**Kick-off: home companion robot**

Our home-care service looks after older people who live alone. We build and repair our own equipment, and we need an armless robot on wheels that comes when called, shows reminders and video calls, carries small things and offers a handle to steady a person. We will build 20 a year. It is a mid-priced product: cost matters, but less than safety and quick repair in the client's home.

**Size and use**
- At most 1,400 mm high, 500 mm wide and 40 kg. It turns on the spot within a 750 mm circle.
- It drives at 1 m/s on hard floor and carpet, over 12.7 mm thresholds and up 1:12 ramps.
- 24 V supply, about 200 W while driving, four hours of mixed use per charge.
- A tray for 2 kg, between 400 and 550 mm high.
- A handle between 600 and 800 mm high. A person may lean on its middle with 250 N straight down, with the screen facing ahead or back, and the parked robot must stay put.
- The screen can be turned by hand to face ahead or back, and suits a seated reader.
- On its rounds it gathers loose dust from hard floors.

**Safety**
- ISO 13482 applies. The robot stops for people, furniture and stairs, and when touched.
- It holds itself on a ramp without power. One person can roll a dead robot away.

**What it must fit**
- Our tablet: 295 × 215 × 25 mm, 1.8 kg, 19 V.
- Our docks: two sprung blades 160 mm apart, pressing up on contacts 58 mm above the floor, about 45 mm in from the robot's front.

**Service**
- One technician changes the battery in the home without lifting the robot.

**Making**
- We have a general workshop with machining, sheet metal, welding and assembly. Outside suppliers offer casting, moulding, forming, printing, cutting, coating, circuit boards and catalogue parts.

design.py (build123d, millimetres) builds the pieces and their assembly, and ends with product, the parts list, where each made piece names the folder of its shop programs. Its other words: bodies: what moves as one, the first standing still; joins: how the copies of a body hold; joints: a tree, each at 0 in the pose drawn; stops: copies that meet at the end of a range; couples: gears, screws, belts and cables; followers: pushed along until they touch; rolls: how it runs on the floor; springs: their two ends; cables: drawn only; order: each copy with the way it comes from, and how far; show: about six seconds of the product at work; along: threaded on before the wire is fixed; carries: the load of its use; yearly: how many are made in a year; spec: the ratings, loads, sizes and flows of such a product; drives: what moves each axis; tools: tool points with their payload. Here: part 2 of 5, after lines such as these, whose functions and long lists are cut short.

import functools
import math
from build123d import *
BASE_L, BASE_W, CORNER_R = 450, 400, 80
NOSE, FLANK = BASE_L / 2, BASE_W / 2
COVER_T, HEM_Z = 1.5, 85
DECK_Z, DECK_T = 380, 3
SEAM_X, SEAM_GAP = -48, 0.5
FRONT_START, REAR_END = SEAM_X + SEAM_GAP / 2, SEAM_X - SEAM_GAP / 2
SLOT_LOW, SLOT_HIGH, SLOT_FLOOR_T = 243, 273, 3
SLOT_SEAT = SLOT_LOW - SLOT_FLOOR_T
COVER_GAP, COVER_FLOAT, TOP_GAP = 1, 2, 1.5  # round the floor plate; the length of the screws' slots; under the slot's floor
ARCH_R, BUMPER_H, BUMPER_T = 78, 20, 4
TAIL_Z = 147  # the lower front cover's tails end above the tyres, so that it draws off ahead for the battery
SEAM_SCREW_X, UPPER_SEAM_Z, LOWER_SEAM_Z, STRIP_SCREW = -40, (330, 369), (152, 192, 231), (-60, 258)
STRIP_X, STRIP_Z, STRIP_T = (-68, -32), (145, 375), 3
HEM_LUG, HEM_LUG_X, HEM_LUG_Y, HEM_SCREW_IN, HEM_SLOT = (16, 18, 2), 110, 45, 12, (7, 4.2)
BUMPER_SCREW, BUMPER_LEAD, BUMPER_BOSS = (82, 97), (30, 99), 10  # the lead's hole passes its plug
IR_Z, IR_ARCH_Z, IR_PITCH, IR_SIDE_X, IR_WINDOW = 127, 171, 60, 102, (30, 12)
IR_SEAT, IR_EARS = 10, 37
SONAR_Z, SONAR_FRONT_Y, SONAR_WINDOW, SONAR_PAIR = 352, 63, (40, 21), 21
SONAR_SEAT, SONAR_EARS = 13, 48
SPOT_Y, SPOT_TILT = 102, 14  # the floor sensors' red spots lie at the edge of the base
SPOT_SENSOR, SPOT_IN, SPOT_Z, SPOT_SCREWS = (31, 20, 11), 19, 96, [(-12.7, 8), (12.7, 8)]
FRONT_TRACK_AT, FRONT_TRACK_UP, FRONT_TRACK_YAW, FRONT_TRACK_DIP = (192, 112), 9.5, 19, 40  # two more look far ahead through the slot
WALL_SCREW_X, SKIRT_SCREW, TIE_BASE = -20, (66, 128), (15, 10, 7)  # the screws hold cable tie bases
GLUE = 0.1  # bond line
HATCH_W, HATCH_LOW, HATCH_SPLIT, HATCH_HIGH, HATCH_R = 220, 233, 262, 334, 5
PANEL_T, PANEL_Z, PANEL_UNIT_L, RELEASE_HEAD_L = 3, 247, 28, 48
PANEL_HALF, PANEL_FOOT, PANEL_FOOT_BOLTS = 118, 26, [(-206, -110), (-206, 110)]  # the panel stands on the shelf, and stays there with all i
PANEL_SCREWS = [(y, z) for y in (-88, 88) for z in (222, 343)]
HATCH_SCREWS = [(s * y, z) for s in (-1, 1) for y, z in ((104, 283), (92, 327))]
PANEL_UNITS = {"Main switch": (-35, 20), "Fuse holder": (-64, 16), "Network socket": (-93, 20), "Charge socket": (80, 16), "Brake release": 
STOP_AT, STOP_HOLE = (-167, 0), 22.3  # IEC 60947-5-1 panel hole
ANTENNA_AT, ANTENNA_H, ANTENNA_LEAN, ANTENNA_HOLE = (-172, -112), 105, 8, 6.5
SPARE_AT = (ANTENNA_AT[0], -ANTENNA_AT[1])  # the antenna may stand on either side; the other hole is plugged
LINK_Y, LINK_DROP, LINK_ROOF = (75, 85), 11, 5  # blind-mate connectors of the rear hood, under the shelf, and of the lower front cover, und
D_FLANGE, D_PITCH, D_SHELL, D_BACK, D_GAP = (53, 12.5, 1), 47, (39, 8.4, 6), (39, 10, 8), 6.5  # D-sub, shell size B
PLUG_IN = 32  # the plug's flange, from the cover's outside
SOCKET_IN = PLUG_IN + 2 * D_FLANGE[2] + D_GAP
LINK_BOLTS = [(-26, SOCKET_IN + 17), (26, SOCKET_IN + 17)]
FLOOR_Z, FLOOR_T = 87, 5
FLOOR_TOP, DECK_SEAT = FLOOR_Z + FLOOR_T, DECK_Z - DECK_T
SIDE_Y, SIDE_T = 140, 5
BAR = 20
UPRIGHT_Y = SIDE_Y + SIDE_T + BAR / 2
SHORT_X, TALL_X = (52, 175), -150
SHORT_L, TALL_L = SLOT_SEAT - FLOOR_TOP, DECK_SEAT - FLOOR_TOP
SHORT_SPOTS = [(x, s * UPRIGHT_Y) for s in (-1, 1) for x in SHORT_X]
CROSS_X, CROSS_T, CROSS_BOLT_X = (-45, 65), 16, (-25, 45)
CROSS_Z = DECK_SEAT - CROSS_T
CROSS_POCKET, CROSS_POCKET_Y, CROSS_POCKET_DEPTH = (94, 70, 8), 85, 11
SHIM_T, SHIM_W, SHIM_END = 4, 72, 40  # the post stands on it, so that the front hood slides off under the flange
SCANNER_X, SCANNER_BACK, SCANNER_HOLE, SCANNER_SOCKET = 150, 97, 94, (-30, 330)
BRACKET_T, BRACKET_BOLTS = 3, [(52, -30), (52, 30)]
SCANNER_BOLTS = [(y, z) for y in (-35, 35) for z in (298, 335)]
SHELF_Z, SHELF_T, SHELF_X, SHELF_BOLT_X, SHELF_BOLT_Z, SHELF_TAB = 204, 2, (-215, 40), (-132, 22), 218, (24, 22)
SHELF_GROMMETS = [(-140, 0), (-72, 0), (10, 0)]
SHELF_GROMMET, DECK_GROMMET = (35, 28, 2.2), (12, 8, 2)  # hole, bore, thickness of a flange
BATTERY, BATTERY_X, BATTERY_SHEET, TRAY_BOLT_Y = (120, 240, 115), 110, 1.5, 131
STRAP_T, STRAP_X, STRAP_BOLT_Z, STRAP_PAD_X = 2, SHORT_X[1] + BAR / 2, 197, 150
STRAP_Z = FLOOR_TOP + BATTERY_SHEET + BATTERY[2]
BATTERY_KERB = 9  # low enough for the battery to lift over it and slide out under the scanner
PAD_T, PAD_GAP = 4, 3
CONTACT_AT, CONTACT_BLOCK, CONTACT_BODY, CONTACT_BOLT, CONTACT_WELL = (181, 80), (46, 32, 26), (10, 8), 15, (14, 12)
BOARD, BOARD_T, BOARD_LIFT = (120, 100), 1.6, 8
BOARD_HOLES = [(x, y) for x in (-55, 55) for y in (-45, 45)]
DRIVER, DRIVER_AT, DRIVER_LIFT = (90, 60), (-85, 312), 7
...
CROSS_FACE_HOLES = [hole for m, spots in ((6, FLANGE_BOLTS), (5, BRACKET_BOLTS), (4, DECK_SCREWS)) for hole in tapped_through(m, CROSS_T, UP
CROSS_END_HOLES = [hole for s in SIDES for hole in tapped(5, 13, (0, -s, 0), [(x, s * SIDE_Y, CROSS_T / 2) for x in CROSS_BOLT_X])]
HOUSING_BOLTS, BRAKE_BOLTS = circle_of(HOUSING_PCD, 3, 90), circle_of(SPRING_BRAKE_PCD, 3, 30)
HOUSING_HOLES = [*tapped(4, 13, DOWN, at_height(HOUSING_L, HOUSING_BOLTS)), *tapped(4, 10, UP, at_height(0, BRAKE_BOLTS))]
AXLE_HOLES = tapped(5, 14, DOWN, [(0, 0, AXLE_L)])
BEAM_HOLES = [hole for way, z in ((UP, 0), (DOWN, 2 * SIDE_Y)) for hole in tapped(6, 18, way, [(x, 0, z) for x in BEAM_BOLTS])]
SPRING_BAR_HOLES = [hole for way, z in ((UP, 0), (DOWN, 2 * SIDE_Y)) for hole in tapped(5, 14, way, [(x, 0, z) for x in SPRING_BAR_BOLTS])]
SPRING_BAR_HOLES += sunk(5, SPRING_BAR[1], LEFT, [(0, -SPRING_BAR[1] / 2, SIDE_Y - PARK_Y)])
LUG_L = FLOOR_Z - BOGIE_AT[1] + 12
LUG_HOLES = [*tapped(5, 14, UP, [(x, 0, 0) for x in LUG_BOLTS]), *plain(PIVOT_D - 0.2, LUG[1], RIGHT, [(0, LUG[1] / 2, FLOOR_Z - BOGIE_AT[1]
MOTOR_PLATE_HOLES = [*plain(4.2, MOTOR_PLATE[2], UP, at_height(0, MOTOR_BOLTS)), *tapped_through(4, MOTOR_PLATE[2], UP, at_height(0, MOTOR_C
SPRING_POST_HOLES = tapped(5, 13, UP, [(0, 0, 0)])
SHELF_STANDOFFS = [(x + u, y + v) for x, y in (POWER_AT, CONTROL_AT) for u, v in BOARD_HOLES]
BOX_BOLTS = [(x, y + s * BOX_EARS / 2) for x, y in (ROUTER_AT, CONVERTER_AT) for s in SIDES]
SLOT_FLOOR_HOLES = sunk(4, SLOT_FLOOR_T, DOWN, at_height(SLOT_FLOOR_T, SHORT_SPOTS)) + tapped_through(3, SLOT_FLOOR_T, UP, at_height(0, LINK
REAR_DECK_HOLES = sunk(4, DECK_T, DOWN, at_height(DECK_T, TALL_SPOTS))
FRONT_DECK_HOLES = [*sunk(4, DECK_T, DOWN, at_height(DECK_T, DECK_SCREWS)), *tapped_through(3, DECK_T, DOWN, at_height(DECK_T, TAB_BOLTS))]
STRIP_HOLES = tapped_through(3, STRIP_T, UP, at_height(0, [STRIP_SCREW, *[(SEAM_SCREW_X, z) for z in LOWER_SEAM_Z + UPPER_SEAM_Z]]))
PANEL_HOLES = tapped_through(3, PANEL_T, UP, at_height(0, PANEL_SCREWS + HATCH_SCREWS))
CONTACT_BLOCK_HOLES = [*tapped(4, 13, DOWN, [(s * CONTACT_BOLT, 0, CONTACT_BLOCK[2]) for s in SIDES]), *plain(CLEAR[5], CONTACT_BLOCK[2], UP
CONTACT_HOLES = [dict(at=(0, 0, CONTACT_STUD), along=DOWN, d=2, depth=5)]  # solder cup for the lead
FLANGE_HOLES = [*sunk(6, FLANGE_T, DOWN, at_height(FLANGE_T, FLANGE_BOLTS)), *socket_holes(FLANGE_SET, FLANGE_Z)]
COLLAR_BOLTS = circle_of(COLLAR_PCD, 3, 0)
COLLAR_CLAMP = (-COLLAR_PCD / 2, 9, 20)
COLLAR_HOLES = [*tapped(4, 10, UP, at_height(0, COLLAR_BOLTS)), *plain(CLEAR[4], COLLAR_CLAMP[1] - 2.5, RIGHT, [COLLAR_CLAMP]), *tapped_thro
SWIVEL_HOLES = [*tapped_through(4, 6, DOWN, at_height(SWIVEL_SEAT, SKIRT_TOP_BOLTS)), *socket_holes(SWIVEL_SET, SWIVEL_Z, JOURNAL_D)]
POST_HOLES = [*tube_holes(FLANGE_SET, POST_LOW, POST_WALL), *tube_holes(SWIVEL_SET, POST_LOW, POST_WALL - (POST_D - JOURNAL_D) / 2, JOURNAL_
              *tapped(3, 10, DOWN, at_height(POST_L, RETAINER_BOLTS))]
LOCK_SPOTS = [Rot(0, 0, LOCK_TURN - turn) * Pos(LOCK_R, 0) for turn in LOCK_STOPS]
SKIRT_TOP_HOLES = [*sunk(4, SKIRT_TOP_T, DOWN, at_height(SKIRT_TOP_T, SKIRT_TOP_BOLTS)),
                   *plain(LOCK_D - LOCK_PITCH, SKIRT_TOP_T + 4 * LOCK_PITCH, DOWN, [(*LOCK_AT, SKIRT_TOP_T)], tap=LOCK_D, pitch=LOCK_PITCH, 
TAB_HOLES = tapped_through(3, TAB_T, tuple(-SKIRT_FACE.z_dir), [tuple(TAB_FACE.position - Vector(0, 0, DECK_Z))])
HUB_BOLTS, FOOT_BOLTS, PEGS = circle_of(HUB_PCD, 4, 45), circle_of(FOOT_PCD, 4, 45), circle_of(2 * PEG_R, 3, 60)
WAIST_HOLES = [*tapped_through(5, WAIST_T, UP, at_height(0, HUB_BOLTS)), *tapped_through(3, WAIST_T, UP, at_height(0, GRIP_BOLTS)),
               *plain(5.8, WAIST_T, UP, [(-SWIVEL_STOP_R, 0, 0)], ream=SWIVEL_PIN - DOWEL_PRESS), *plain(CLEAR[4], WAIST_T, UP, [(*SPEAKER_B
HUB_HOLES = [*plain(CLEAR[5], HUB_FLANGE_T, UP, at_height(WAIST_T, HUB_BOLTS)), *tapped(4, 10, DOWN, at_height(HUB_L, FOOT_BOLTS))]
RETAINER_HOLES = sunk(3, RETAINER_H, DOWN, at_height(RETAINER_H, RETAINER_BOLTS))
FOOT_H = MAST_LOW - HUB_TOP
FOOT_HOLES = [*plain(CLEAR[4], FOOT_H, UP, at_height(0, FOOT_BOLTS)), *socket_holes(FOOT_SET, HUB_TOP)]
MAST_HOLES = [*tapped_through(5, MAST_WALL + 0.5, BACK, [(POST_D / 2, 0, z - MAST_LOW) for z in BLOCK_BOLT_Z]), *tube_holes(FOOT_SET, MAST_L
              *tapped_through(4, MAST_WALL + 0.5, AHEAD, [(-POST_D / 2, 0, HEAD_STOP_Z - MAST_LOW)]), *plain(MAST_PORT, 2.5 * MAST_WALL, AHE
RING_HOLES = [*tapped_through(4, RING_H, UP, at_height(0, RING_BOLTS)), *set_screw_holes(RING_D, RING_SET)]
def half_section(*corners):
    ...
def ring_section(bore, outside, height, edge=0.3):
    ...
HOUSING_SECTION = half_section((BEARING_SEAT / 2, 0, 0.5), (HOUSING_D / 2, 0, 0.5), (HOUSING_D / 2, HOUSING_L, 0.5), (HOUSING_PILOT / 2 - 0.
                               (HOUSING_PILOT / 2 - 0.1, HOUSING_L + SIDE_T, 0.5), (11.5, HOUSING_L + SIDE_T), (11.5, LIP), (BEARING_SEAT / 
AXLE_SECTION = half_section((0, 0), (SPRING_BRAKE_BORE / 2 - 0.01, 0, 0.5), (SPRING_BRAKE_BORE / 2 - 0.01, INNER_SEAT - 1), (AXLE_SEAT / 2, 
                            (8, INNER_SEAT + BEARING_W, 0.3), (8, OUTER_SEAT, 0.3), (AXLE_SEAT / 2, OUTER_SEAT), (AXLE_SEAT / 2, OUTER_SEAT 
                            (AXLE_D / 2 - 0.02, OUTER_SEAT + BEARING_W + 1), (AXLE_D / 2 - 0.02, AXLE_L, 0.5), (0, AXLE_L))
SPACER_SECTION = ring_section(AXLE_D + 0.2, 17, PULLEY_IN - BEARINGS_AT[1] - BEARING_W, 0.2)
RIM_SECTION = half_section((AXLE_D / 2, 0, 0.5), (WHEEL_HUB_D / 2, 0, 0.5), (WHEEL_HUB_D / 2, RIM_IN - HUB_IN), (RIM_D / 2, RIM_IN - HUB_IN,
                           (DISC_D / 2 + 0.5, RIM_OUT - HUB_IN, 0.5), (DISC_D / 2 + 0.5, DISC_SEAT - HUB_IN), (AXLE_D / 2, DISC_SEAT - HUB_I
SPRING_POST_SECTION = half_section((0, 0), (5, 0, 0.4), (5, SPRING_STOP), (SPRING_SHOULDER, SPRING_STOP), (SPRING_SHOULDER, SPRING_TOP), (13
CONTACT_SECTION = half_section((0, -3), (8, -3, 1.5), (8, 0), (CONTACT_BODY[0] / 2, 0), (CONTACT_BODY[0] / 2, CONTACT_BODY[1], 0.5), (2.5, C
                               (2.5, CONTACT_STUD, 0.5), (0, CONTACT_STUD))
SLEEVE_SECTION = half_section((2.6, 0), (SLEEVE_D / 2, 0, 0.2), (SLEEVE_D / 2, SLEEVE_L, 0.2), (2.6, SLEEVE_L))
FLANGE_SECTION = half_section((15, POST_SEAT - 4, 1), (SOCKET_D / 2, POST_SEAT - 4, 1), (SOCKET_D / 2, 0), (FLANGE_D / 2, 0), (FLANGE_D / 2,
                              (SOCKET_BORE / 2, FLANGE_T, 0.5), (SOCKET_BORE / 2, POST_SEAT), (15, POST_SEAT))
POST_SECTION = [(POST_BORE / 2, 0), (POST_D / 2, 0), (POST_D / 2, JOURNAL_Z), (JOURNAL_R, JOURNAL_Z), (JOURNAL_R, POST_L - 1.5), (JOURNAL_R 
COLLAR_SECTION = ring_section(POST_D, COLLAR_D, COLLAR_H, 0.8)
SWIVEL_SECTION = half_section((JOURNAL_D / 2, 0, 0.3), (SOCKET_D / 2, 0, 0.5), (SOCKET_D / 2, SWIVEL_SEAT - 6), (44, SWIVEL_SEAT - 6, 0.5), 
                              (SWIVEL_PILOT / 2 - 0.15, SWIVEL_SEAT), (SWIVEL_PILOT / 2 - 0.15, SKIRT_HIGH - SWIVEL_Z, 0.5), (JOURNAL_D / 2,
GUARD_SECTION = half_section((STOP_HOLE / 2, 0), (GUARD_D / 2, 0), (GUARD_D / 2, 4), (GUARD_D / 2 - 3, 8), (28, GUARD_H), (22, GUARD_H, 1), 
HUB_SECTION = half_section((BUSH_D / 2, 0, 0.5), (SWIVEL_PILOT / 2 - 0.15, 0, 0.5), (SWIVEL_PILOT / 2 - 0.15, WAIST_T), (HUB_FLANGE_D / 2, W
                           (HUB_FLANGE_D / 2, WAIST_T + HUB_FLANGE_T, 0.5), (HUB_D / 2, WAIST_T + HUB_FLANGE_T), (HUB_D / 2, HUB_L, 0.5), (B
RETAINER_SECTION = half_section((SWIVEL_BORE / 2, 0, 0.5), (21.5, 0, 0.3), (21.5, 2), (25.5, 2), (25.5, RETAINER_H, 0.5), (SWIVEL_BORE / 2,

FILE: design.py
FOOT_SECTION = half_section((BUSH_FLANGE / 2 + 0.2, 0, 0.5), (HUB_D / 2, 0, 0.5), (HUB_D / 2, FOOT_H, 0.5), (SOCKET_D / 2, FOOT_H), (SOCKET_D / 2, FOOT_H + MAST_SOCKET, 0.5),
                            (SOCKET_BORE / 2, FOOT_H + MAST_SOCKET, 0.5), (SOCKET_BORE / 2, FOOT_H), (15, FOOT_H), (15, FOOT_H - 7, 1), (BUSH_FLANGE / 2 + 0.2, FOOT_H - 7))
RING_SECTION = ring_section(SOCKET_BORE, RING_D, RING_H, 0.5)


# ================================================================ features
def turn(section, mode=Mode.ADD):
    """Revolves a half section about z."""
    with BuildSketch(Plane.XZ) as sketch:
        Polygon(*section, align=None)
    revolve(sketch.sketch, Axis.Z, mode=mode)


def drill(table):
    for hole in table:
        wide = hole.get("ream", hole.get("tap", hole["d"])) / 2
        sink = hole.get("countersink", 2 * wide) / 2
        mouth = [(0, 0), (sink, 0), (wide, sink - wide)] if sink > wide else [(0, 0), (wide, 0)]
        if "wall" in hole:
            foot = [(wide, hole["wall"] + 0.2), (0, hole["wall"] + 0.2)]
        else:
            core = hole["d"] / 2
            thread_end = [(r, hole["tap_depth"]) for r in (wide, core)] if "tap" in hole else []
            foot = [*thread_end, (core, hole["depth"] - 0.6 * core), (0, hole["depth"])]
        axis = Plane(hole["at"], z_dir=hole["along"])
        with BuildSketch(Plane(axis.origin, axis.x_dir, -axis.y_dir)) as sketch:
            Polygon(*mouth, *foot, align=None)
        revolve(sketch.sketch, Axis(axis.origin, axis.z_dir), mode=Mode.SUBTRACT)


def pierce(d, spots, plane=Plane.XY, reach=8):
    """Round holes through a sheet that lies within reach of the plane."""
    with BuildSketch(plane) as sketch:
        with Locations(*spots):
            Circle(d / 2)
    extrude(sketch.sketch, amount=reach, both=True, mode=Mode.SUBTRACT)


def screw_slots(spots, plane, reach=8):
    """Upright slots for M3 screws, which take up the stack of the frame's and the covers' heights."""
    with BuildSketch(plane) as sketch:
        with Locations(*spots):
            SlotCenterToCenter(COVER_FLOAT, CLEAR[3], rotation=90)
    extrude(sketch.sketch, amount=reach, both=True, mode=Mode.SUBTRACT)


def rounded(sketch, radius, spots):
    """Fillets the corners of a sketch that lie nearest to the spots."""
    fillet([sketch.vertices().sort_by_distance((*spot, 0))[0] for spot in spots], radius)


def break_edges(sheet, t, size, feature=chamfer):
    """Breaks the edges between the skins and the cut faces of a sheet of thickness t. With no size it stays the blank from the laser."""
    if size:
        cut = [edge for face in sheet.faces() if 2 * face.area < t * sum(rim.length for rim in face.edges()) for edge in face.edges()]
        feature([edge for edge in cut if cut.count(edge) == 1], size)


def bent(plane, line, t, r):
    """The section of a sheet of thickness t along its middle line, bent to the inside radius r."""
    points = [Vector(point) for point in line]
    normals = [(b - a).normalized().cross(Vector(UP)) for a, b in zip(points, points[1:])]
    mitres = [normals[0], *[(a + b) / (1 + a.dot(b)) for a, b in zip(normals, normals[1:])], normals[-1]]
    faces = {s: [tuple(p + m * s * t / 2)[:2] for p, m in zip(points, mitres)] for s in SIDES}
    with BuildSketch(plane) as sketch:
        Polygon(*faces[1], *faces[-1][::-1], align=None)
        for k, (a, b) in enumerate(zip(normals, normals[1:]), 1):
            outer = 1 if a.cross(b).Z > 0 else -1
            rounded(sketch, r, [faces[-outer][k]])
            rounded(sketch, r + t, [faces[outer][k]])
    return sketch.sketch


def span(x0, x1, y0, y1, radius=0, mode=Mode.ADD):
    """A rectangle in the open sketch, by its edges."""
    with Locations(((x0 + x1) / 2, (y0 + y1) / 2)):
        if radius:
            RectangleRounded(abs(x1 - x0), abs(y1 - y0), radius, mode=mode)
        else:
            Rectangle(abs(x1 - x0), abs(y1 - y0), mode=mode)


def block(x0, x1, y0, y1, z0, z1, mode=Mode.ADD):
    with Locations(((x0 + x1) / 2, (y0 + y1) / 2, (z0 + z1) / 2)):
        Box(abs(x1 - x0), abs(y1 - y0), abs(z1 - z0), mode=mode)


def rod(d, z0, z1, spots=((0, 0),), mode=Mode.ADD):
    with Locations(*[(x, y, (z0 + z1) / 2) for x, y in spots]):
        Cylinder(d / 2, abs(z1 - z0), mode=mode)


def hexagon(flats, z0, z1, mode=Mode.ADD):
    with BuildSketch(Plane.XY.offset(z0)) as sketch:
        RegularPolygon(flats / 2, 6, major_radius=False)
    extrude(sketch.sketch, amount=z1 - z0, mode=mode)


def base_plan(inset, mode=Mode.ADD):
    RectangleRounded(BASE_L - 2 * inset, BASE_W - 2 * inset, CORNER_R - inset, mode=mode)


# ================================================================ frame
def make_floor_plate(edge=EDGE_BREAK):
    with BuildPart() as plate:
        with BuildSketch():
            base_plan(COVER_T + COVER_GAP)
            for s in SIDES:
                span(-ARCH_R, ARCH_R, s * (RIM_IN - 3), s * (BASE_W + 9), 4, Mode.SUBTRACT)  # wheel
                span(-ARCH_R, SHORT_X[0] - BAR / 2, s * 58, s * BASE_W, 6, Mode.SUBTRACT)  # drive plate, belt guard and bearings
                span(0, SPRING_BRAKE_OD / 2 + 5, s * 58, s * (HOUSING_IN + 10), 3, Mode.SUBTRACT)  # brake and its release
            with Locations(*[(end * (NOSE - SPOT_IN + 1.5), s * SPOT_Y) for end in SIDES for s in SIDES]):  # the floor sensors look through
                SlotOverall(SPOT_SENSOR[0], 9, rotation=90, mode=Mode.SUBTRACT)
            with Locations(*[Location(tuple(place.position)[:2], s * 135) for s, place in zip(SIDES, CORNER_TRACKS)]):  # and the track sensors
                RectangleRounded(2 * SPOT_IN + 4, 24, 3, mode=Mode.SUBTRACT)
            with Locations(*CONTACTS):
                Circle(8, mode=Mode.SUBTRACT)
            with Locations(*[(end * CASTOR_X, 0) for end in SIDES]):
                Circle(CLEAR[10] / 2, mode=Mode.SUBTRACT)
        extrude(amount=FLOOR_T)
        break_edges(plate, FLOOR_T, edge)
        drill(FLOOR_HOLES)
    return plate.part


def make_side_plate():
    """Drawn as seen from the right: x forward, y up. It bridges the bogie from the tall upright to both short ones."""
    rear, leg, front, top = TALL_X - BAR / 2, SHORT_X[0] - BAR / 2, SHORT_X[0] + BAR / 2, DECK_SEAT - 1
    arch = [(BOGIE_REAR, 165), (-80, 213), (-38, 213), (4, 184), (leg, 112)]
    with BuildPart() as plate:
        with BuildSketch() as plan:
            span(rear, front, FLOOR_TOP, top, 3)
            span(rear, SHORT_X[1] + BAR / 2, FLOOR_TOP, SLOT_SEAT - 1, 3)
            span(-18, front + 20, SLOT_SEAT - 1, SLOT_HIGH + 4, 6, Mode.SUBTRACT)  # the scanner's plane
            Polygon((leg, 0), *arch[::-1], (BOGIE_REAR, 0), align=None, mode=Mode.SUBTRACT)
            rounded(plan, 20, arch)
            for window in ((-122, -58, 232, 272), (-12, 44, 294, 345), (76, 150, 114, 217)):
                span(*window, 10, Mode.SUBTRACT)
        extrude(amount=SIDE_T)
        pierce(CLEAR[4], [(x, SHELF_BOLT_Z) for x in SHELF_BOLT_X])
        pierce(CLEAR[5], SIDE_BOLTS + [(x, CROSS_Z + CROSS_T / 2) for x in CROSS_BOLT_X])
        drill(SIDE_HOLES)
    return plate.part


def upright(length, holes):
    with BuildPart() as bar:
        Box(BAR, BAR, length, align=ON_FLOOR)
        drill(holes)
    return bar.part


def make_short_upright():
    return upright(SHORT_L, SHORT_HOLES)


def make_tall_upright():
    return upright(TALL_L, TALL_HOLES)


def make_crossmember():
    with BuildPart() as member:
        block(*CROSS_X, -SIDE_Y, SIDE_Y, 0, CROSS_T)
        with BuildSketch():
            with Locations(*[(sum(CROSS_X) / 2, s * CROSS_POCKET_Y) for s in SIDES]):
                RectangleRounded(*CROSS_POCKET)
        extrude(amount=CROSS_POCKET_DEPTH, mode=Mode.SUBTRACT)
        rod(SOCKET_D + 0.2, 0, CROSS_T, mode=Mode.SUBTRACT)
        drill(CROSS_FACE_HOLES + CROSS_END_HOLES)
    return member.part


def make_scanner_bracket():
    x, z = SCANNER_BACK - BRACKET_T / 2, -BRACKET_T / 2
    with BuildPart() as bracket:
        extrude(bent(Plane.XZ, [(38, z), (x, z), (x, -75)], BRACKET_T, BRACKET_T + 1), amount=46, both=True)
        pierce(CLEAR[5], BRACKET_BOLTS)
        pierce(CLEAR[5], [(y, z - CROSS_Z) for y, z in SCANNER_BOLTS], Plane.YZ.offset(x))
    return bracket.part


def make_shelf():
    y, z, (wide, high) = SIDE_Y - SHELF_T / 2, -SHELF_T / 2, SHELF_TAB
    with BuildPart() as shelf:
        with BuildSketch():
            span(*SHELF_X, 2 * SHELF_T - SIDE_Y, SIDE_Y - 2 * SHELF_T, 4)
        extrude(amount=-SHELF_T)
        for x in SHELF_BOLT_X:  # the tabs stand up, clear of the bogie
            extrude(bent(Plane.YZ.offset(x), [(-y, high), (-y, z), (y, z), (y, high)], SHELF_T, SHELF_T), amount=wide / 2, both=True)
        pierce(SHELF_GROMMET[0], SHELF_GROMMETS)
        pierce(STANDOFF_HOLE, SHELF_STANDOFFS)
        pierce(CLINCH_HOLE[3], BOX_BOLTS + LINK_SPOTS[0], reach=SHELF_T)
        pierce(CLINCH_HOLE[4], PANEL_FOOT_BOLTS)
        pierce(CLINCH_HOLE[4], [(x, SHELF_BOLT_Z - SHELF_Z) for x in SHELF_BOLT_X], Plane.XZ, FLANK)
    return shelf.part


def make_battery_tray():
    """A kerb on each side, and a tongue at each end for its screw."""
    x, y, z = BATTERY[0] / 2 + 0.3 + BATTERY_SHEET / 2, BATTERY[1] / 2 + 0.3 + BATTERY_SHEET / 2, BATTERY_SHEET / 2
    with BuildPart() as tray:
        extrude(bent(Plane.XZ, [(-x, BATTERY_KERB), (-x, z), (x, z), (x, BATTERY_KERB)], BATTERY_SHEET, BATTERY_SHEET), amount=y - 5, both=True)
        extrude(bent(Plane.YZ.offset(-34), [(-y, BATTERY_KERB), (-y, z), (y, z), (y, BATTERY_KERB)], BATTERY_SHEET, BATTERY_SHEET), amount=16, both=True)
        with BuildSketch():
            RectangleRounded(24, 2 * SIDE_Y - 4, 4)
        extrude(amount=BATTERY_SHEET)
        pierce(CLEAR[4], [(0, s * TRAY_BOLT_Y) for s in SIDES])
    return tray.part


def make_battery_strap():
    """An angle across the front uprights, whose pad holds the battery down in its tray. Its screws face forward."""
    x, z, low = STRAP_X + STRAP_T / 2, STRAP_Z + PAD_GAP + STRAP_T / 2, STRAP_BOLT_Z - 11
    with BuildPart() as strap:
        extrude(bent(Plane.XZ, [(STRAP_PAD_X - 16, z), (x, z), (x, low)], STRAP_T, STRAP_T), amount=SIDE_Y - 8, both=True)
        with BuildSketch(Plane.YZ.offset(STRAP_X)):
            span(-UPRIGHT_Y - BAR / 2, UPRIGHT_Y + BAR / 2, low, STRAP_BOLT_Z + 11, 3)
        extrude(amount=STRAP_T)
        pierce(CLEAR[4], [(s * UPRIGHT_Y, STRAP_BOLT_Z) for s in SIDES], Plane.YZ.offset(x))
    return strap.part


def make_pad():
    with BuildPart() as pad:
        with BuildSketch():
            RectangleRounded(30, 150, 3)
        extrude(amount=PAD_T)
    return pad.part


def make_contact_block():
    """Screwed from above into blind holes: the dock's blades meet no metal but the contact."""
    with BuildPart() as body:
        with BuildSketch():
            RectangleRounded(*CONTACT_BLOCK[:2], 6)
        extrude(amount=CONTACT_BLOCK[2])
        rod(CONTACT_BODY[0] + 0.2, 0, CONTACT_BODY[1] + 0.5, mode=Mode.SUBTRACT)
        rod(CONTACT_WELL[0], CONTACT_BLOCK[2] - CONTACT_WELL[1], CONTACT_BLOCK[2], mode=Mode.SUBTRACT)  # the nut and the lead's joint
        drill(CONTACT_BLOCK_HOLES)
    return body.part


def turned(section, holes=()):
    with BuildPart() as piece:
        turn(section)
        drill(holes)
    return piece.part


def make_charging_contact():
    return turned(CONTACT_SECTION, CONTACT_HOLES)


def bare_board(size, holes):
    with BuildPart() as board:
        Box(*size, BOARD_T, align=ON_FLOOR)
        pierce(3.2, holes)
    return board.part


def make_power_board():
    return bare_board(BOARD, BOARD_HOLES)


def make_control_board():
    return bare_board(BOARD, BOARD_HOLES)


def make_driver_board():
    return bare_board(DRIVER, DRIVER_HOLES)


# ================================================================ wheel drives and their bogie
def make_bearing_housing():
    return turned(HOUSING_SECTION, HOUSING_HOLES)


def make_axle():
    with BuildPart() as axle:
        turn(AXLE_SECTION)
        for width, length, middle, floor in (WHEEL_KEY, BRAKE_KEY):
            with BuildSketch(Plane.YZ.offset(floor)):
                with Locations((0, middle - AXLE_IN)):
                    SlotOverall(length - KEY_PRESS, width - KEY_PRESS, rotation=90)
            extrude(amount=width, mode=Mode.SUBTRACT)
        drill(AXLE_HOLES)
    return axle.part


def make_axle_spacer():
    return turned(SPACER_SECTION)


def make_wheel_rim():
    with BuildPart() as rim:
        turn(RIM_SECTION)
        with BuildSketch():  # pocket on the inner side
            Circle(RIM_POCKET / 2)
            Circle(WHEEL_HUB_D / 2, mode=Mode.SUBTRACT)
        extrude(amount=DISC_SEAT - HUB_IN - RIM_WEB, mode=Mode.SUBTRACT)
        block(0, KEYWAY_TOP, -WHEEL_KEY[0] / 2, WHEEL_KEY[0] / 2, 0, RIM_OUT - HUB_IN, Mode.SUBTRACT)
    return rim.part


def disc(outside, bore, thickness, holes=()):
    with BuildPart() as piece:
        rod(outside, 0, thickness)
        pierce(bore, [(0, 0)])
        if holes:
            pierce(CLEAR[4], holes)
    return piece.part


def make_friction_plate():
    """The steel face that the brake's disc rubs on."""
    return disc(SPRING_BRAKE_OD, SPRING_BRAKE_HUB + 1, FRICTION_T, BRAKE_BOLTS)


def make_wheel_disc():
    return disc(DISC_D, CLEAR[5], DISC_T)


def make_belt_guard():
    """Shuts in the belt and both pulleys."""
    with BuildPart() as guard:
        with BuildSketch():
            SlotCenterPoint((BELT_GUARD_C / 2, 0), (0, 0), BELT_GUARD_W)
        extrude(amount=BELT_GUARD_H)
        fillet(guard.edges().group_by(Axis.Z)[-1], BELT_GUARD_T)
        with BuildSketch():
            with Locations((BELT_GUARD_BOLTS[0][0], 0)):
                SlotCenterToCenter(2 * BELT_GUARD_BOLTS[1][1], 10, rotation=90)
        extrude(amount=BELT_GUARD_EAR)
        with BuildSketch():
            SlotCenterPoint((BELT_GUARD_C / 2, 0), (0, 0), BELT_GUARD_W - 2 * BELT_GUARD_T)
        extrude(amount=BELT_GUARD_H - BELT_GUARD_T, mode=Mode.SUBTRACT)
        pierce(WHEEL_HUB_D + 2, [(0, 0)], Plane.XY.offset(BELT_GUARD_H), BELT_GUARD_T)
        pierce(CLEAR[3], BELT_GUARD_BOLTS)
    return guard.part

def drive_plate(side, edge):
    """Carries one drive, and is one cheek of the bogie."""
    (x, z), tail, along_belt = BOGIE_AT, SPRING_X - SPRING_BAR[0] / 2, Pos(0, AXLE_Z) * Rot(0, 0, 180 - BELT_RISE)
    with BuildPart() as plate:
        with BuildSketch() as plan:
            Polygon((0, z - BOGIE_EYE), (x, z - BOGIE_EYE), (x, z + BOGIE_EYE), (BEAM_AT[0] + BEAM[0] / 2, BOGIE_ARM_TOP), (0, BOGIE_ARM_TOP), align=None)
            Polygon((tail, SPRING_BAR_Z), (MOTOR_AT[0], SPRING_BAR_Z), MOTOR_AT, (tail, SPRING_Z + 4), align=None)
            rounded(plan, 5, [(tail, SPRING_BAR_Z), (tail, SPRING_Z + 4)])
            with Locations(BOGIE_AT):
                Circle(BOGIE_EYE)
            with Locations(along_belt):
                Circle(HOUSING_D / 2)
                with Locations((BELT_GUARD_C / 2, 0)):  # shuts the back of the belt guard
                    SlotCenterToCenter(BELT_GUARD_C, BELT_GUARD_W)
                with Locations((BELT_GUARD_BOLTS[0][0], 0)):
                    SlotCenterToCenter(2 * BELT_GUARD_BOLTS[1][1], 12, rotation=90)
                Circle(HOUSING_PILOT / 2, mode=Mode.SUBTRACT)
                with Locations((BELT_C, 0)):  # the motor slides in its window, and its plate's screws in their slots
                    SlotCenterToCenter(BELT_TAKE_UP, MOTOR_D + 4, mode=Mode.SUBTRACT)
                    with Locations(*MOTOR_CLAMPS):
                        SlotCenterToCenter(BELT_TAKE_UP, CLEAR[4], mode=Mode.SUBTRACT)
        extrude(amount=SIDE_T)
        break_edges(plate, SIDE_T, edge)
        pierce(CLEAR[4], [(u, AXLE_Z + v) for u, v in HOUSING_BOLTS])
        drill(drive_plate_holes(side))
    return plate.part


def make_right_drive_plate(edge=EDGE_BREAK):
    return drive_plate(-1, edge)


def make_left_drive_plate(edge=EDGE_BREAK):
    return drive_plate(1, edge)


def make_motor_plate():
    """Slides on the drive plate to tension the belt."""
    with BuildPart() as plate:
        with BuildSketch():
            RectangleRounded(*MOTOR_PLATE[:2], 6)
            Circle(MOTOR_BOSS / 2 + 0.1, mode=Mode.SUBTRACT)
        extrude(amount=MOTOR_PLATE[2])
        drill(MOTOR_PLATE_HOLES)
    return plate.part


def make_belt_cam():
    """About its screw. A hexagon key turns it against the motor plate, and it stays as that plate's stop."""
    with BuildPart() as cam:
        with BuildSketch():
            with Locations((0, -CAM_AT[1])):
                Circle(CAM_D / 2)
            with Locations((0, -CAM_AT[1] - 5)):
                RegularPolygon(CAM_KEY / 2 + 0.1, 6, major_radius=False, mode=Mode.SUBTRACT)
            Circle(4.2 / 2, mode=Mode.SUBTRACT)
        extrude(amount=MOTOR_PLATE[2])
    return cam.part


def make_bogie_beam():
    """Ties both drive plates together against twisting."""
    with BuildPart() as beam:
        Box(*BEAM, 2 * SIDE_Y, align=ON_FLOOR)
        drill(BEAM_HOLES)
    return beam.part


def make_spring_bar():
    """Ties the drive plates' tails, and takes the spring in its middle."""
    with BuildPart() as bar:
        Box(*SPRING_BAR, 2 * SIDE_Y, align=ON_FLOOR)
        with BuildSketch(Plane.XZ):
            with Locations((SPRING_SLOT_OFF, SIDE_Y)):
                SlotOverall(*SPRING_SLOT)
        extrude(amount=SPRING_BAR[1], both=True, mode=Mode.SUBTRACT)
        drill(SPRING_BAR_HOLES)
    return bar.part


def make_pivot_lug():
    with BuildPart() as lug:
        Box(*LUG, LUG_L, align=ON_FLOOR)
        drill(LUG_HOLES)
    return lug.part


def make_spring_post():
    return turned(SPRING_POST_SECTION, SPRING_POST_HOLES)


def make_parking_bracket():
    """The armature hangs from its arm, over the magnet."""
    low, high = FLOOR_TOP + PARK_T / 2, PARK_TOP - PARK_T / 2
    with BuildPart() as bracket:
        extrude(bent(Plane.XZ, [(PARK_BOLTS[0][0] - 10, low), (PARK_WEB_X, low), (PARK_WEB_X, high), (SPRING_X + 10, high)], PARK_T, PARK_T + 1), amount=PARK_W / 2, both=True)
        pierce(CLEAR[5], PARK_BOLTS, Plane.XY.offset(low))
        pierce(CLEAR[5], [(SPRING_X, 0)], Plane.XY.offset(high))
    return bracket.part


def make_bogie_spring():
    with BuildPart() as spring:
        rod(SPRING_D, 0, SPRING_FITTED)
        rod(SPRING_D - 2 * SPRING_WIRE, 0, SPRING_FITTED, mode=Mode.SUBTRACT)
    return spring.part


# ================================================================ covers of the base
def wall(x0, x1, z0, z1, outside=0, inside=COVER_T):
    """A length of the base's wall, less the wheel arches."""
    with BuildSketch(Plane.XY.offset(z0)) as plan:
        base_plan(outside)
        base_plan(inside, Mode.SUBTRACT)
        span(x0, x1, -BASE_W, BASE_W, mode=Mode.INTERSECT)
    extrude(plan.sketch, amount=z1 - z0)
    pierce(2 * ARCH_R, [(0, AXLE_Z)], Plane.XZ, BASE_W)


def windows(rangers=(), sonars=()):
    for places, shape, size in ((rangers, RectangleRounded, (*IR_WINDOW, 1)), (sonars, SlotOverall, SONAR_WINDOW)):
        if places:
            with BuildSketch(*[Plane(place) for place in places]) as sketch:
                shape(*size)
            for face in sketch.sketch.faces():
                extrude(face, amount=6, both=True, mode=Mode.SUBTRACT)


def hatch_outline(gap, low):
    span(gap - HATCH_W / 2, HATCH_W / 2 - gap, low, HATCH_HIGH - gap, HATCH_R - gap)


def make_rear_cover(edge=EDGE_BREAK):
    with BuildPart() as cover:
        wall(-BASE_L, REAR_END, HEM_Z, DECK_Z)
        windows(REAR_RANGERS, REAR_SONARS)
        with BuildSketch(REAR_WALL):
            hatch_outline(0, HATCH_LOW)
        extrude(amount=COVER_T, mode=Mode.SUBTRACT)
        break_edges(cover, COVER_T, edge)
        screw_slots(PANEL_SCREWS, REAR_WALL)
        pierce(BUMPER_BOSS, [(-BUMPER_LEAD[0], BUMPER_LEAD[1])], REAR_WALL)
        pierce(CLINCH_HOLE[3], BUMPER_SCREWS[:1], Plane.XZ, BASE_W)
        pierce(CLEAR[3], [STRIP_SCREW], Plane.XZ, BASE_W)
    return cover.part


def make_lower_front_cover(edge=EDGE_BREAK):
    with BuildPart() as cover:
        wall(FRONT_START, BASE_L, HEM_Z, SLOT_SEAT - TOP_GAP)
        block(-BASE_L, 0, -BASE_W, BASE_W, HEM_Z, TAIL_Z, Mode.SUBTRACT)
        windows(FRONT_RANGERS)
        break_edges(cover, COVER_T, edge)
        pierce(BUMPER_BOSS, [BUMPER_LEAD], Plane.YZ.offset(NOSE))
        pierce(CLINCH_HOLE[3], BUMPER_SCREWS[1:], Plane.XZ, BASE_W)
        screw_slots([(SEAM_SCREW_X, z) for z in LOWER_SEAM_Z], Plane.XZ, BASE_W)
    return cover.part


def make_upper_front_cover(edge=EDGE_BREAK):
    with BuildPart() as cover:
        wall(FRONT_START, BASE_L, SLOT_HIGH, DECK_Z)
        windows(sonars=FRONT_SONARS)
        break_edges(cover, COVER_T, edge)
        screw_slots([(SEAM_SCREW_X, z) for z in UPPER_SEAM_Z], Plane.XZ, BASE_W)
    return cover.part


def make_hem_lug():
    """Welded to a cover's hem, and held by a screw from below: the cover comes off with its bumper on."""
    with BuildPart() as lug:
        with BuildSketch() as plan:
            span(-HEM_LUG[0] / 2, HEM_LUG[0] / 2, COVER_T, COVER_T + HEM_LUG[1])
            fillet(plan.vertices().group_by(Axis.Y)[-1], 4)
            with Locations((0, HEM_SCREW_IN)):
                SlotOverall(*HEM_SLOT, mode=Mode.SUBTRACT)
        extrude(amount=HEM_LUG[2])
    return lug.part


def deck(x0, x1):
    with BuildSketch() as plan:
        base_plan(COVER_T + 0.1)
        span(x0, x1, -BASE_W, BASE_W, mode=Mode.INTERSECT)
    extrude(plan.sketch, amount=DECK_T)


def make_rear_deck():
    with BuildPart() as plate:
        deck(-BASE_L, REAR_END)
        pierce(STOP_HOLE, [STOP_AT])
        pierce(ANTENNA_HOLE, [ANTENNA_AT, SPARE_AT])
        drill(REAR_DECK_HOLES)
    return plate.part


def make_front_deck():
    with BuildPart() as plate:
        deck(FRONT_START, BASE_L)
        with BuildSketch():  # open to the rear, so that the hood slides off ahead
            span(-BASE_L, SHIM_END + SEAM_GAP, -SHIM_W / 2 - SEAM_GAP, SHIM_W / 2 + SEAM_GAP, 6)
        extrude(amount=DECK_T, mode=Mode.SUBTRACT)
        pierce(DECK_GROMMET[0], [SKIRT_LEAD])
        drill(FRONT_DECK_HOLES)
    return plate.part


def make_post_shim():
    """Fills the front deck's slot, and carries the post's flange on the crossmember."""
    with BuildPart() as shim:
        with BuildSketch() as plan:
            span(FRONT_START, SHIM_END, -SHIM_W / 2, SHIM_W / 2)
            fillet(plan.vertices().group_by(Axis.X)[-1], 6)
        extrude(amount=SHIM_T)
        pierce(SOCKET_D + 0.4, [(0, 0)])
        pierce(CLEAR[6], FLANGE_BOLTS)
    return shim.part


def make_seam_strip():
    """Backs the seam between the covers."""
    with BuildPart() as strip:
        with BuildSketch():
            span(*STRIP_X, *STRIP_Z, 3)
            span(REAR_END - 1, 0, SLOT_SEAT - 1, SLOT_HIGH + 3, 2, Mode.SUBTRACT)
        extrude(amount=STRIP_T)
        drill(STRIP_HOLES)
    return strip.part


def slot_plate(inset, thickness):
    """Floor and ceiling of the slot: the front's plan, ahead of the scanner's blind quarter."""
    vee, back = SCANNER_X - 19, SCANNER_BACK - 14
    with BuildSketch() as plan:
        base_plan(inset)
        half = [(FRONT_START, BASE_W), (FRONT_START, vee - FRONT_START), (back, vee - back)]
        Polygon((BASE_L, BASE_W), *half, *[(x, -y) for x, y in half[::-1]], (BASE_L, -BASE_W), align=None, mode=Mode.INTERSECT)
        with Locations((SCANNER_X, 0)):
            Circle(SCANNER_HOLE / 2, mode=Mode.SUBTRACT)
    extrude(plan.sketch, amount=thickness)


def make_slot_floor(edge=EDGE_BREAK):
    with BuildPart() as plate:
        slot_plate(0, SLOT_FLOOR_T)
        break_edges(plate, SLOT_FLOOR_T, edge)
        drill(SLOT_FLOOR_HOLES)
    return plate.part


def make_slot_ceiling(edge=EDGE_BREAK):
    with BuildPart() as plate:
        slot_plate(COVER_T + 1, COVER_T)
        pierce(12, SHORT_SPOTS)  # the driver's way to the floor's screws
        beam = (FRONT_TRACK_UP + COVER_T / 2) / math.tan(math.radians(FRONT_TRACK_DIP))
        with BuildSketch(*[Plane(Pos(0, 0, -SLOT_HIGH) * place * Pos(beam, 0)) for place in FRONT_TRACKS]):  # the track sensors look through
            RectangleRounded(14, 22, 2)
        extrude(amount=-COVER_T, mode=Mode.SUBTRACT)
        break_edges(plate, COVER_T, edge)
    return plate.part


def make_slot_wall():
    """Two wings at 45 degrees leave the scanner its 270."""
    start, back = FRONT_START + 1, SCANNER_BACK + 1
    half = [(start, SLOT_VEE - start), (back, SLOT_VEE - back)]
    with BuildPart() as strip:
        extrude(bent(Plane.XY, half + [(x, -y) for x, y in half[::-1]], COVER_T, COVER_T), amount=SLOT_HIGH - SLOT_LOW)
        for place in WALL_SCREWS:
            pierce(CLEAR[3], [(0, 0)], Plane(Pos(0, 0, -SLOT_LOW) * place))
    return strip.part


def make_connector_panel():
    """Seen from behind: y up, z forward. The hood slides on over its units, and is screwed to it."""
    foot, z = SHELF_Z + PANEL_T / 2, PANEL_T / 2
    with BuildPart() as panel:
        with BuildSketch():
            span(-PANEL_HALF, PANEL_HALF, SHELF_Z + 12, HATCH_HIGH + 2, 4)
            for y, up in PANEL_SCREWS[1::2]:  # ears, on each side of the sonar
                span(y - 10, y + 10, HATCH_SPLIT, up + 7, 4)
            span(-86, 86, HATCH_SPLIT + 7, HATCH_HIGH - 14, 8, Mode.SUBTRACT)  # service window behind the hatch
        extrude(amount=PANEL_T)
        extrude(bent(Plane.YZ, [(HATCH_LOW, z), (foot, z), (foot, PANEL_FOOT)], PANEL_T, PANEL_T + 1), amount=PANEL_HALF, both=True)
        with BuildSketch(Plane.XZ.offset(-SHELF_Z)):  # slots, to set it against the hood
            with Locations(*[(y, x + NOSE - COVER_T) for x, y in PANEL_FOOT_BOLTS]):
                SlotCenterToCenter(COVER_FLOAT, CLEAR[4], rotation=90)
        extrude(amount=-PANEL_T, mode=Mode.SUBTRACT)
        for y, thread in PANEL_UNITS.values():
            pierce(thread + 0.3, [(y, PANEL_Z)])
        drill(PANEL_HOLES)
    return panel.part


def make_rear_hatch(edge=EDGE_BREAK):
    with BuildPart() as hatch:
        with BuildSketch():
            hatch_outline(0.8, HATCH_SPLIT)
        extrude(amount=COVER_T)
        break_edges(hatch, COVER_T, edge)
        screw_slots(HATCH_SCREWS, Plane.XY)
    return hatch.part


def make_plug_holder():
    """Two legs on a foot that is bonded to the cover, with the connector mated."""
    half = D_FLANGE[0] / 2 + 4
    with BuildPart() as holder:
        block(-half, half, -8, 8, COVER_T + GLUE, PLUG_IN)
        fillet(holder.edges().filter_by(Axis.Z), 2)
        block(-D_BACK[0] / 2 - 1, D_BACK[0] / 2 + 1, -8, 8, COVER_T + 3, PLUG_IN, Mode.SUBTRACT)
        rod(2.3, PLUG_IN - 10, PLUG_IN, D_HOLES, Mode.SUBTRACT)
    return holder.part


def make_socket_holder():
    """Screwed under a plate of the frame, opposite the plug's holder."""
    half, seat = D_FLANGE[0] / 2 + 5, LINK_DROP - LINK_ROOF
    with BuildPart() as holder:
        block(-half, half, -8, LINK_DROP, SOCKET_IN, SOCKET_IN + 11)
        block(-half, half, seat, LINK_DROP, SOCKET_IN, LINK_BOLTS[0][1] + 6)
        block(-D_BACK[0] / 2 - 1, D_BACK[0] / 2 + 1, -8, seat, SOCKET_IN, SOCKET_IN + 11, Mode.SUBTRACT)
        rod(2.3, SOCKET_IN, SOCKET_IN + 11, D_HOLES, Mode.SUBTRACT)
        pierce(CLEAR[3], LINK_BOLTS, Plane.XZ.offset(-LINK_DROP), LINK_ROOF)
    return holder.part


def sensor_holder(shape, window, ears, seat, curved):
    """A frame that is bonded behind a window."""
    with BuildPart() as holder:
        with BuildSketch(Plane.XY.offset(COVER_T + GLUE)):
            RectangleRounded(ears + 8, window[1] + 8, 3)
            shape(*window, mode=Mode.SUBTRACT)
        extrude(amount=seat - COVER_T - GLUE)
        if curved:
            with Locations((0, 0, CORNER_R)):
                Cylinder(CORNER_R - COVER_T - GLUE, 50, rotation=(90, 0, 0), mode=Mode.INTERSECT)
        rod(1.75, 0, seat, [(s * ears / 2, 0) for s in SIDES], Mode.SUBTRACT)
    return holder.part


def make_ranger_holder():
    return sensor_holder(Rectangle, IR_WINDOW, IR_EARS, IR_SEAT, False)


def make_corner_ranger_holder():
    return sensor_holder(Rectangle, IR_WINDOW, IR_EARS, IR_SEAT, True)


def make_sonar_holder():
    return sensor_holder(SlotOverall, SONAR_WINDOW, SONAR_EARS, SONAR_SEAT, False)


def make_corner_sonar_holder():
    return sensor_holder(SlotOverall, SONAR_WINDOW, SONAR_EARS, SONAR_SEAT, True)


def sensor_seat(place):
    """Cuts the open part to a wedge, on which a floor or track sensor lies at that place."""
    seat = Plane(place).offset(-SPOT_SENSOR[2] / 2)
    split(bisect_by=seat, keep=Keep.BOTTOM)
    pierce(2.3, SPOT_SCREWS, seat, 9)


def wall_wedge(place, curved):
    """A wedge that is bonded inside the cover and tips the sensor outward."""
    half = SPOT_SENSOR[0] / 2 + 1.5
    with BuildPart() as holder:
        block(-half, half, 0, SPOT_SENSOR[1] - 2, COVER_T + GLUE, 2 * SPOT_IN)
        fillet(holder.edges().filter_by(Axis.Z), 3)
        if curved:
            with Locations((0, 0, CORNER_R)):
                Cylinder(CORNER_R - COVER_T - GLUE, 50, rotation=(90, 0, 0), mode=Mode.INTERSECT)
        sensor_seat(place)
    return holder.part


def make_floor_sensor_holder():
    return wall_wedge(SPOT_SEAT, False)


def make_corner_track_holder():
    return wall_wedge(CORNER_TRACK_SEAT, True)


def make_front_track_holder():
    """A wedge that is bonded on the slot's ceiling, behind its opening."""
    half = SPOT_SENSOR[0] / 2 + 1.5
    with BuildPart() as holder:
        block(-22, -3, -half, half, GLUE, 2 * SPOT_IN)
        sensor_seat(FRONT_TRACK_SEAT)
    return holder.part


# ================================================================ floor roller behind the base
def make_roller_hanger():
    y, z = CARRIER_T / 2, FLOOR_Z - CARRIER_T / 2
    with BuildPart() as hanger:
        extrude(bent(Plane.YZ, [(y, 20), (y, z), (-27, z)], CARRIER_T, CARRIER_T + 1), amount=40, both=True)
        pierce(CLEAR[4], HANGER_BOLTS, Plane.XY.offset(z))
        pierce(CLEAR[5], [(s * CARRIER_SPAN / 2, CARRIER_PIVOT[1]) for s in SIDES], Plane.XZ)
    return hanger.part


def roller_arm(side):
    y, z, (x0, z0) = ARM_Y + CARRIER_T / 2, FOOT_TAB_Z - CARRIER_T / 2, CARRIER_PIVOT
    ease = math.degrees(0.15 / CARRIER_SPAN)
    with BuildPart() as arm:
        with BuildSketch(Plane.XZ.offset(-side * y)):
            span(NECK_SCREWS[0][0] - 10, x0, 16, 41, 3)
            with Locations(CARRIER_PIVOT):
                Circle(19)
                Circle(SLEEVE_D / 2 + 0.15, mode=Mode.SUBTRACT)
            with BuildLine(mode=Mode.PRIVATE) as path:  # the slot ends the lift both ways
                CenterArc(CARRIER_PIVOT, CARRIER_SPAN, 180 + ease, CARRIER_LIFT - 2 * ease)
            SlotArc(path.edge(), SLEEVE_D + 0.3, mode=Mode.SUBTRACT)
        extrude(amount=CARRIER_T / 2, both=True)
        extrude(bent(Plane.YZ.offset(FOOT_AT[0] - 12), [(side * y, 40), (side * y, z), (side * (FOOT_AT[1] + 10), z)], CARRIER_T, CARRIER_T + 1), amount=24)
        pierce(CLEAR[6], [(FOOT_AT[0], side * FOOT_AT[1])], Plane.XY.offset(z))
        pierce(CLEAR[3], NECK_SCREWS, Plane.XZ, BASE_W)
    return arm.part


def make_right_roller_arm():
    return roller_arm(-1)


def make_left_roller_arm():
    return roller_arm(1)


def make_pivot_sleeve():
    return turned(SLEEVE_SECTION)


def make_roller_housing():
    """About the roller's axle line on the floor; the waist clears the rear castor."""
    inner, room = ROLLER_Y - ROLLER_L / 2 - ROLLER_PLAY, ROLLER_SHELL_R - SHELL_T
    with BuildPart() as housing:
        with BuildSketch(Plane.XZ):
            with Locations((0, ROLLER_SHELL_Z)):
                Circle(ROLLER_SHELL_R)
        extrude(amount=ROLLER_HALF, both=True)
        for s in SIDES:
            with BuildSketch(Plane.XZ.offset(-s * ARM_Y)) as neck:
                Polygon((15, 20), (NECK_SCREWS[1][0] - ROLLER_X + 12, 20), (NECK_SCREWS[1][0] - ROLLER_X + 12, NECK_TOP), (40, NECK_TOP), (15, 48), align=None)
                rounded(neck, 14, [(72, NECK_TOP), (40, NECK_TOP)])
            extrude(amount=s * 28)
            with BuildSketch(Plane.XZ.offset(-s * inner)):
                with Locations((0, ROLLER_SHELL_Z)):
                    Circle(room)
                span(-ROLLER_D / 2 - 2, ROLLER_D / 2 + 2, 0, ROLLER_D / 2)
            extrude(amount=-s * ROLLER_HALF, mode=Mode.SUBTRACT)
            pierce(6.2, [(0, ROLLER_D / 2)], Plane.XZ.offset(-s * ROLLER_HALF), ROLLER_PIN_L + 0.2)
            pierce(2.3, [(x - ROLLER_X, z) for x, z in NECK_SCREWS], Plane.XZ.offset(-s * ARM_Y), 12)
            pierce(3.2, [(s * (ROLLER_HALF - CAP_SPIGOT / 2), ROLLER_SHELL_Z)], Plane.YZ.offset(-ROLLER_SHELL_R), 4)
        pierce(BUMPER_BOSS, [ROLLER_LEAD], Plane.YZ.offset(-ROLLER_SHELL_R), 6)  # the bumper's lead runs over the left roller and out through the neck
        pierce(BUMPER_BOSS, [(ROLLER_LEAD[0], ROLLER_LEAD_Z)], Plane.YZ.offset(50), 40)
        block(-50, 50, -inner, inner, 0, 10, Mode.SUBTRACT)
        rod(142, 0, FLOOR_Z, [(-CASTOR_X - ROLLER_X, 0)], Mode.SUBTRACT)
    return housing.part


def make_roller_cap():
    """About the housing's axis, z outward. Two screw holes let one cap serve both ends."""
    with BuildPart() as cap:
        turn(half_section((0, 0), (ROLLER_SHELL_R, 0), (ROLLER_SHELL_R, CAP_T, 0.8), (0, CAP_T)))
        rod(2 * (ROLLER_SHELL_R - SHELL_T - 0.2), -CAP_SPIGOT, 0)
        block(-50, 50, -50, 4 - ROLLER_SHELL_Z, -10, 10, Mode.SUBTRACT)
        rod(6.2, -CAP_SPIGOT, 0.2, [(0, ROLLER_D / 2 - ROLLER_SHELL_Z)], Mode.SUBTRACT)
        for s in SIDES:
            pierce(2.3, [(0, -CAP_SPIGOT / 2)], Plane.YZ.offset(s * ROLLER_SHELL_R), 12)
    return cap.part


# ================================================================ post, tray and skirt
def make_post_flange():
    return turned(FLANGE_SECTION, FLANGE_HOLES)


def make_post():
    return turned(POST_SECTION, POST_HOLES)


def tray_body(inset, spread=0):
    """The solid under the tray's outer face or, inset by the wall, over its inner one; spread widens the rim."""
    draft, rim = math.radians(TRAY_DRAFT), TRAY_H - TRAY_T + inset
    with BuildPart() as body:
        for z in (inset, rim):
            back = TRAY_LIP + inset / math.cos(draft) + (TRAY_H - TRAY_T - z) * math.tan(draft)
            with BuildSketch(Plane.XY.offset(z)):
                RectangleRounded(TRAY[0] - 2 * back, TRAY[1] - 2 * back, TRAY_R - back)
        loft(ruled=True)
        fillet(body.edges().group_by(Axis.Z)[0], 8 - inset)
        with BuildSketch(Plane.XY.offset(rim)):
            RectangleRounded(TRAY[0] + 2 * spread, TRAY[1] + 2 * spread, TRAY_R + spread)
        extrude(amount=TRAY_T)
        fillet(body.faces().filter_by(Plane.XY).sort_by(Axis.Z)[1].inner_wires()[0].edges(), 2 + inset)
    return body.part


def make_tray():
    with BuildPart() as tray:
        add(tray_body(0))
        add(tray_body(TRAY_T, 5), mode=Mode.SUBTRACT)
        pierce(POST_D + 1, [(0, 0)])
        pierce(CLEAR[4], COLLAR_BOLTS)
    return tray.part


def make_tray_plate():
    return disc(TRAY_PLATE_D, POST_D + 1, TRAY_PLATE_T, COLLAR_BOLTS)


def make_tray_collar():
    with BuildPart() as collar:
        turn(COLLAR_SECTION)
        block(-COLLAR_D, 0, -COLLAR_SLIT / 2, COLLAR_SLIT / 2, 0, COLLAR_H, Mode.SUBTRACT)
        pierce(CLEAR[4], [COLLAR_CLAMP[::2]], Plane.XZ.offset(-COLLAR_D / 2), COLLAR_D / 2)
        with BuildSketch(Plane.XZ.offset(-COLLAR_CLAMP[1])):  # seat of the clamp screw's head
            SlotCenterPoint((-COLLAR_D / 2, COLLAR_CLAMP[2]), COLLAR_CLAMP[::2], 8)
        extrude(amount=-COLLAR_D / 2, mode=Mode.SUBTRACT)
        drill(COLLAR_HOLES)
    return collar.part


@functools.cache
def skirt_body(inset):
    """The solid that the skirt wraps: four leaning faces and round corners, so far inside the skin."""
    levels = (SKIRT_LOW - 60, SKIRT_HIGH + 60)
    with BuildPart() as body:
        for plane, angle, mode in ((Plane.XZ, SKIRT_RAKE, Mode.ADD), (Plane.YZ, SKIRT_LEAN, Mode.INTERSECT)):
            half = [(SKIRT_HALF - inset / math.cos(math.radians(angle)) + (SKIRT_HIGH - z) * math.tan(math.radians(angle)), z) for z in levels]
            with BuildSketch(plane):
                Polygon(*half, *[(-x, z) for x, z in half[::-1]], align=None)
            extrude(amount=BASE_L, both=True, mode=mode)
        for end, radius in ((1, SKIRT_FRONT_R), (-1, SKIRT_REAR_R)):
            fillet([edge for edge in body.edges().sort_by(SortBy.LENGTH) if edge.center().X * end > SKIRT_HALF and edge.bounding_box().size.Z > SKIRT_HIGH - SKIRT_LOW], radius - inset)
    return body.part

def make_skirt(edge=EDGE_BREAK):
    with BuildPart() as shape:
        add(skirt_body(0))
        with BuildSketch(Plane.XZ) as side:
            Polygon((SKIRT_HEEL_X, SKIRT_LOW), (BASE_L, SKIRT_LOW), (BASE_L, SKIRT_HIGH), (-BASE_L, SKIRT_HIGH), (-BASE_L, SKIRT_BAND), (SKIRT_NOTCH_X, SKIRT_BAND), align=None)
            rounded(side, 4, [(SKIRT_NOTCH_X, SKIRT_BAND)])
        extrude(amount=BASE_W, both=True, mode=Mode.INTERSECT)
        block(-BASE_L, 0, -SEAM_GAP / 2, SEAM_GAP / 2, SKIRT_LOW, WAIST_Z, Mode.SUBTRACT)  # the band's ends meet behind
    with BuildPart() as skirt:
        add(Solid.thicken(Shell([face for face in shape.faces() if 0.1 < face.normal_at().Z < 0.5]), -SKIRT_T))
        pierce(STOP_HOLE, [(0, GUARD_UP)], SKIRT_FACE)
        pierce(3 + TOE_FLOAT, [(s * TAB_Y, TAB_UP) for s in SIDES], SKIRT_FACE)
        pierce(CLEAR[3], [(s * SKIRT_SCREW[0], SKIRT_SCREW[1]) for s in SIDES], SKIRT_FACE)
        break_edges(skirt, SKIRT_T, edge, fillet)
    return skirt.part


def make_skirt_top():
    ease = math.degrees((SWIVEL_SLOT - SWIVEL_PIN) / 2 / SWIVEL_STOP_R)
    mouth = split(skirt_body(SKIRT_T + 0.1), Plane.XY.offset(SKIRT_HIGH)).faces().sort_by(Axis.Z)[0]
    with BuildPart() as plate:
        with BuildSketch():
            add(Face(Pos(0, 0, -SKIRT_HIGH) * mouth.outer_wire()))
            Circle(SWIVEL_PILOT / 2, mode=Mode.SUBTRACT)
            with BuildLine(mode=Mode.PRIVATE) as path:  # the stop pin's slot
                CenterArc((0, 0), SWIVEL_STOP_R, 180 + SWIVEL_RANGE[0] + ease, SWIVEL_RANGE[1] - SWIVEL_RANGE[0] - 2 * ease)
            SlotArc(path.edge(), SWIVEL_SLOT, mode=Mode.SUBTRACT)
        extrude(amount=SKIRT_TOP_T)
        drill(SKIRT_TOP_HOLES)
    return plate.part


def make_skirt_tab():
    """Holds the skirt's toe to the deck."""
    z, slope = TAB_T / 2, math.tan(math.radians(SKIRT_RAKE))
    heel = SKIRT_TOE - (SKIRT_T + TAB_T / 2) / math.cos(math.radians(SKIRT_RAKE)) - (DECK_Z + z - SKIRT_LOW) * slope
    with BuildPart() as tab:
        extrude(bent(Plane.XZ, [(TAB_SCREWS[0][0] - 8, z), (heel, z), (heel - 24 * slope, z + 24)], TAB_T, TAB_T + 1), amount=20, both=True)
        with BuildSketch():
            with Locations(*TAB_SCREWS):
                SlotCenterToCenter(TOE_FLOAT, CLEAR[3])
        extrude(amount=TAB_T, mode=Mode.SUBTRACT)
        drill(TAB_HOLES)
    return tab.part


def make_button_guard():
    return turned(GUARD_SECTION)


# ================================================================ swivel and torso
def make_swivel_collar():
    """Carries the skirt and the torso's weight."""
    return turned(SWIVEL_SECTION, SWIVEL_HOLES)


def handle_outline(inset, root):
    corners = [(HANDLE_CORNER_X - 0.7 * inset, s * (HANDLE_HALF - inset)) for s in SIDES]
    with BuildSketch() as outline:
        with BuildLine():
            ThreePointArc(corners[0], (HANDLE_X - inset, 0), corners[1])
            Polyline(corners[1], (root, corners[1][1]), (root, corners[0][1]), corners[0])
        make_face()
        fillet(outline.vertices(), 8 if inset else 14)
    return outline.sketch


def make_waist_plate(edge=WAIST_EDGE):
    """With no edge it is the blank from the laser."""
    with BuildPart() as plate:
        with BuildSketch() as plan:
            Circle(WAIST_R)
            add(handle_outline(0, 0))
            rounded(plan, 25, [(math.sqrt(WAIST_R ** 2 - HANDLE_HALF ** 2), s * HANDLE_HALF) for s in SIDES])
            add(handle_outline(HANDLE_BAR, HANDLE_ROOT), mode=Mode.SUBTRACT)
        extrude(amount=WAIST_T)
        if edge:
            chamfer([rim for face in plate.faces().filter_by(Plane.XY) for rim in face.edges()], edge)
        pierce(SWIVEL_PILOT, [(0, 0)])
        pierce(6, PEGS)
        with BuildSketch():
            with Locations(*LOCK_SPOTS):
                SlotOverall(*LOCK_SLOT)
        extrude(amount=WAIST_T, mode=Mode.SUBTRACT)
        drill(WAIST_HOLES)
    return plate.part


def make_swivel_hub():
    return turned(HUB_SECTION, HUB_HOLES)


def make_thrust_washer():
    return disc(BUSH_FLANGE - 0.4, JOURNAL_D + 0.4, THRUST_T)


def make_retaining_collar():
    return turned(RETAINER_SECTION, RETAINER_HOLES)


def make_mast_foot():
    return turned(FOOT_SECTION, FOOT_HOLES)


def make_mast():
    with BuildPart() as mast:
        rod(POST_D, 0, MAST_HIGH - MAST_LOW)
        rod(POST_D - 2 * MAST_WALL, 0, MAST_HIGH - MAST_LOW, mode=Mode.SUBTRACT)
        drill(MAST_HOLES)
    return mast.part


def make_mast_ring():
    return turned(RING_SECTION, RING_HOLES)


def tilted(up, out, angle):
    """A point of the screen at that tilt, as x and height over the waist plate."""
    (x0, z0), (x1, z1) = polar(out, angle), polar(up, angle + 90)
    return TILT_AT[0] + x0 + x1, TILT_AT[1] + z0 + z1 - WAIST_TOP
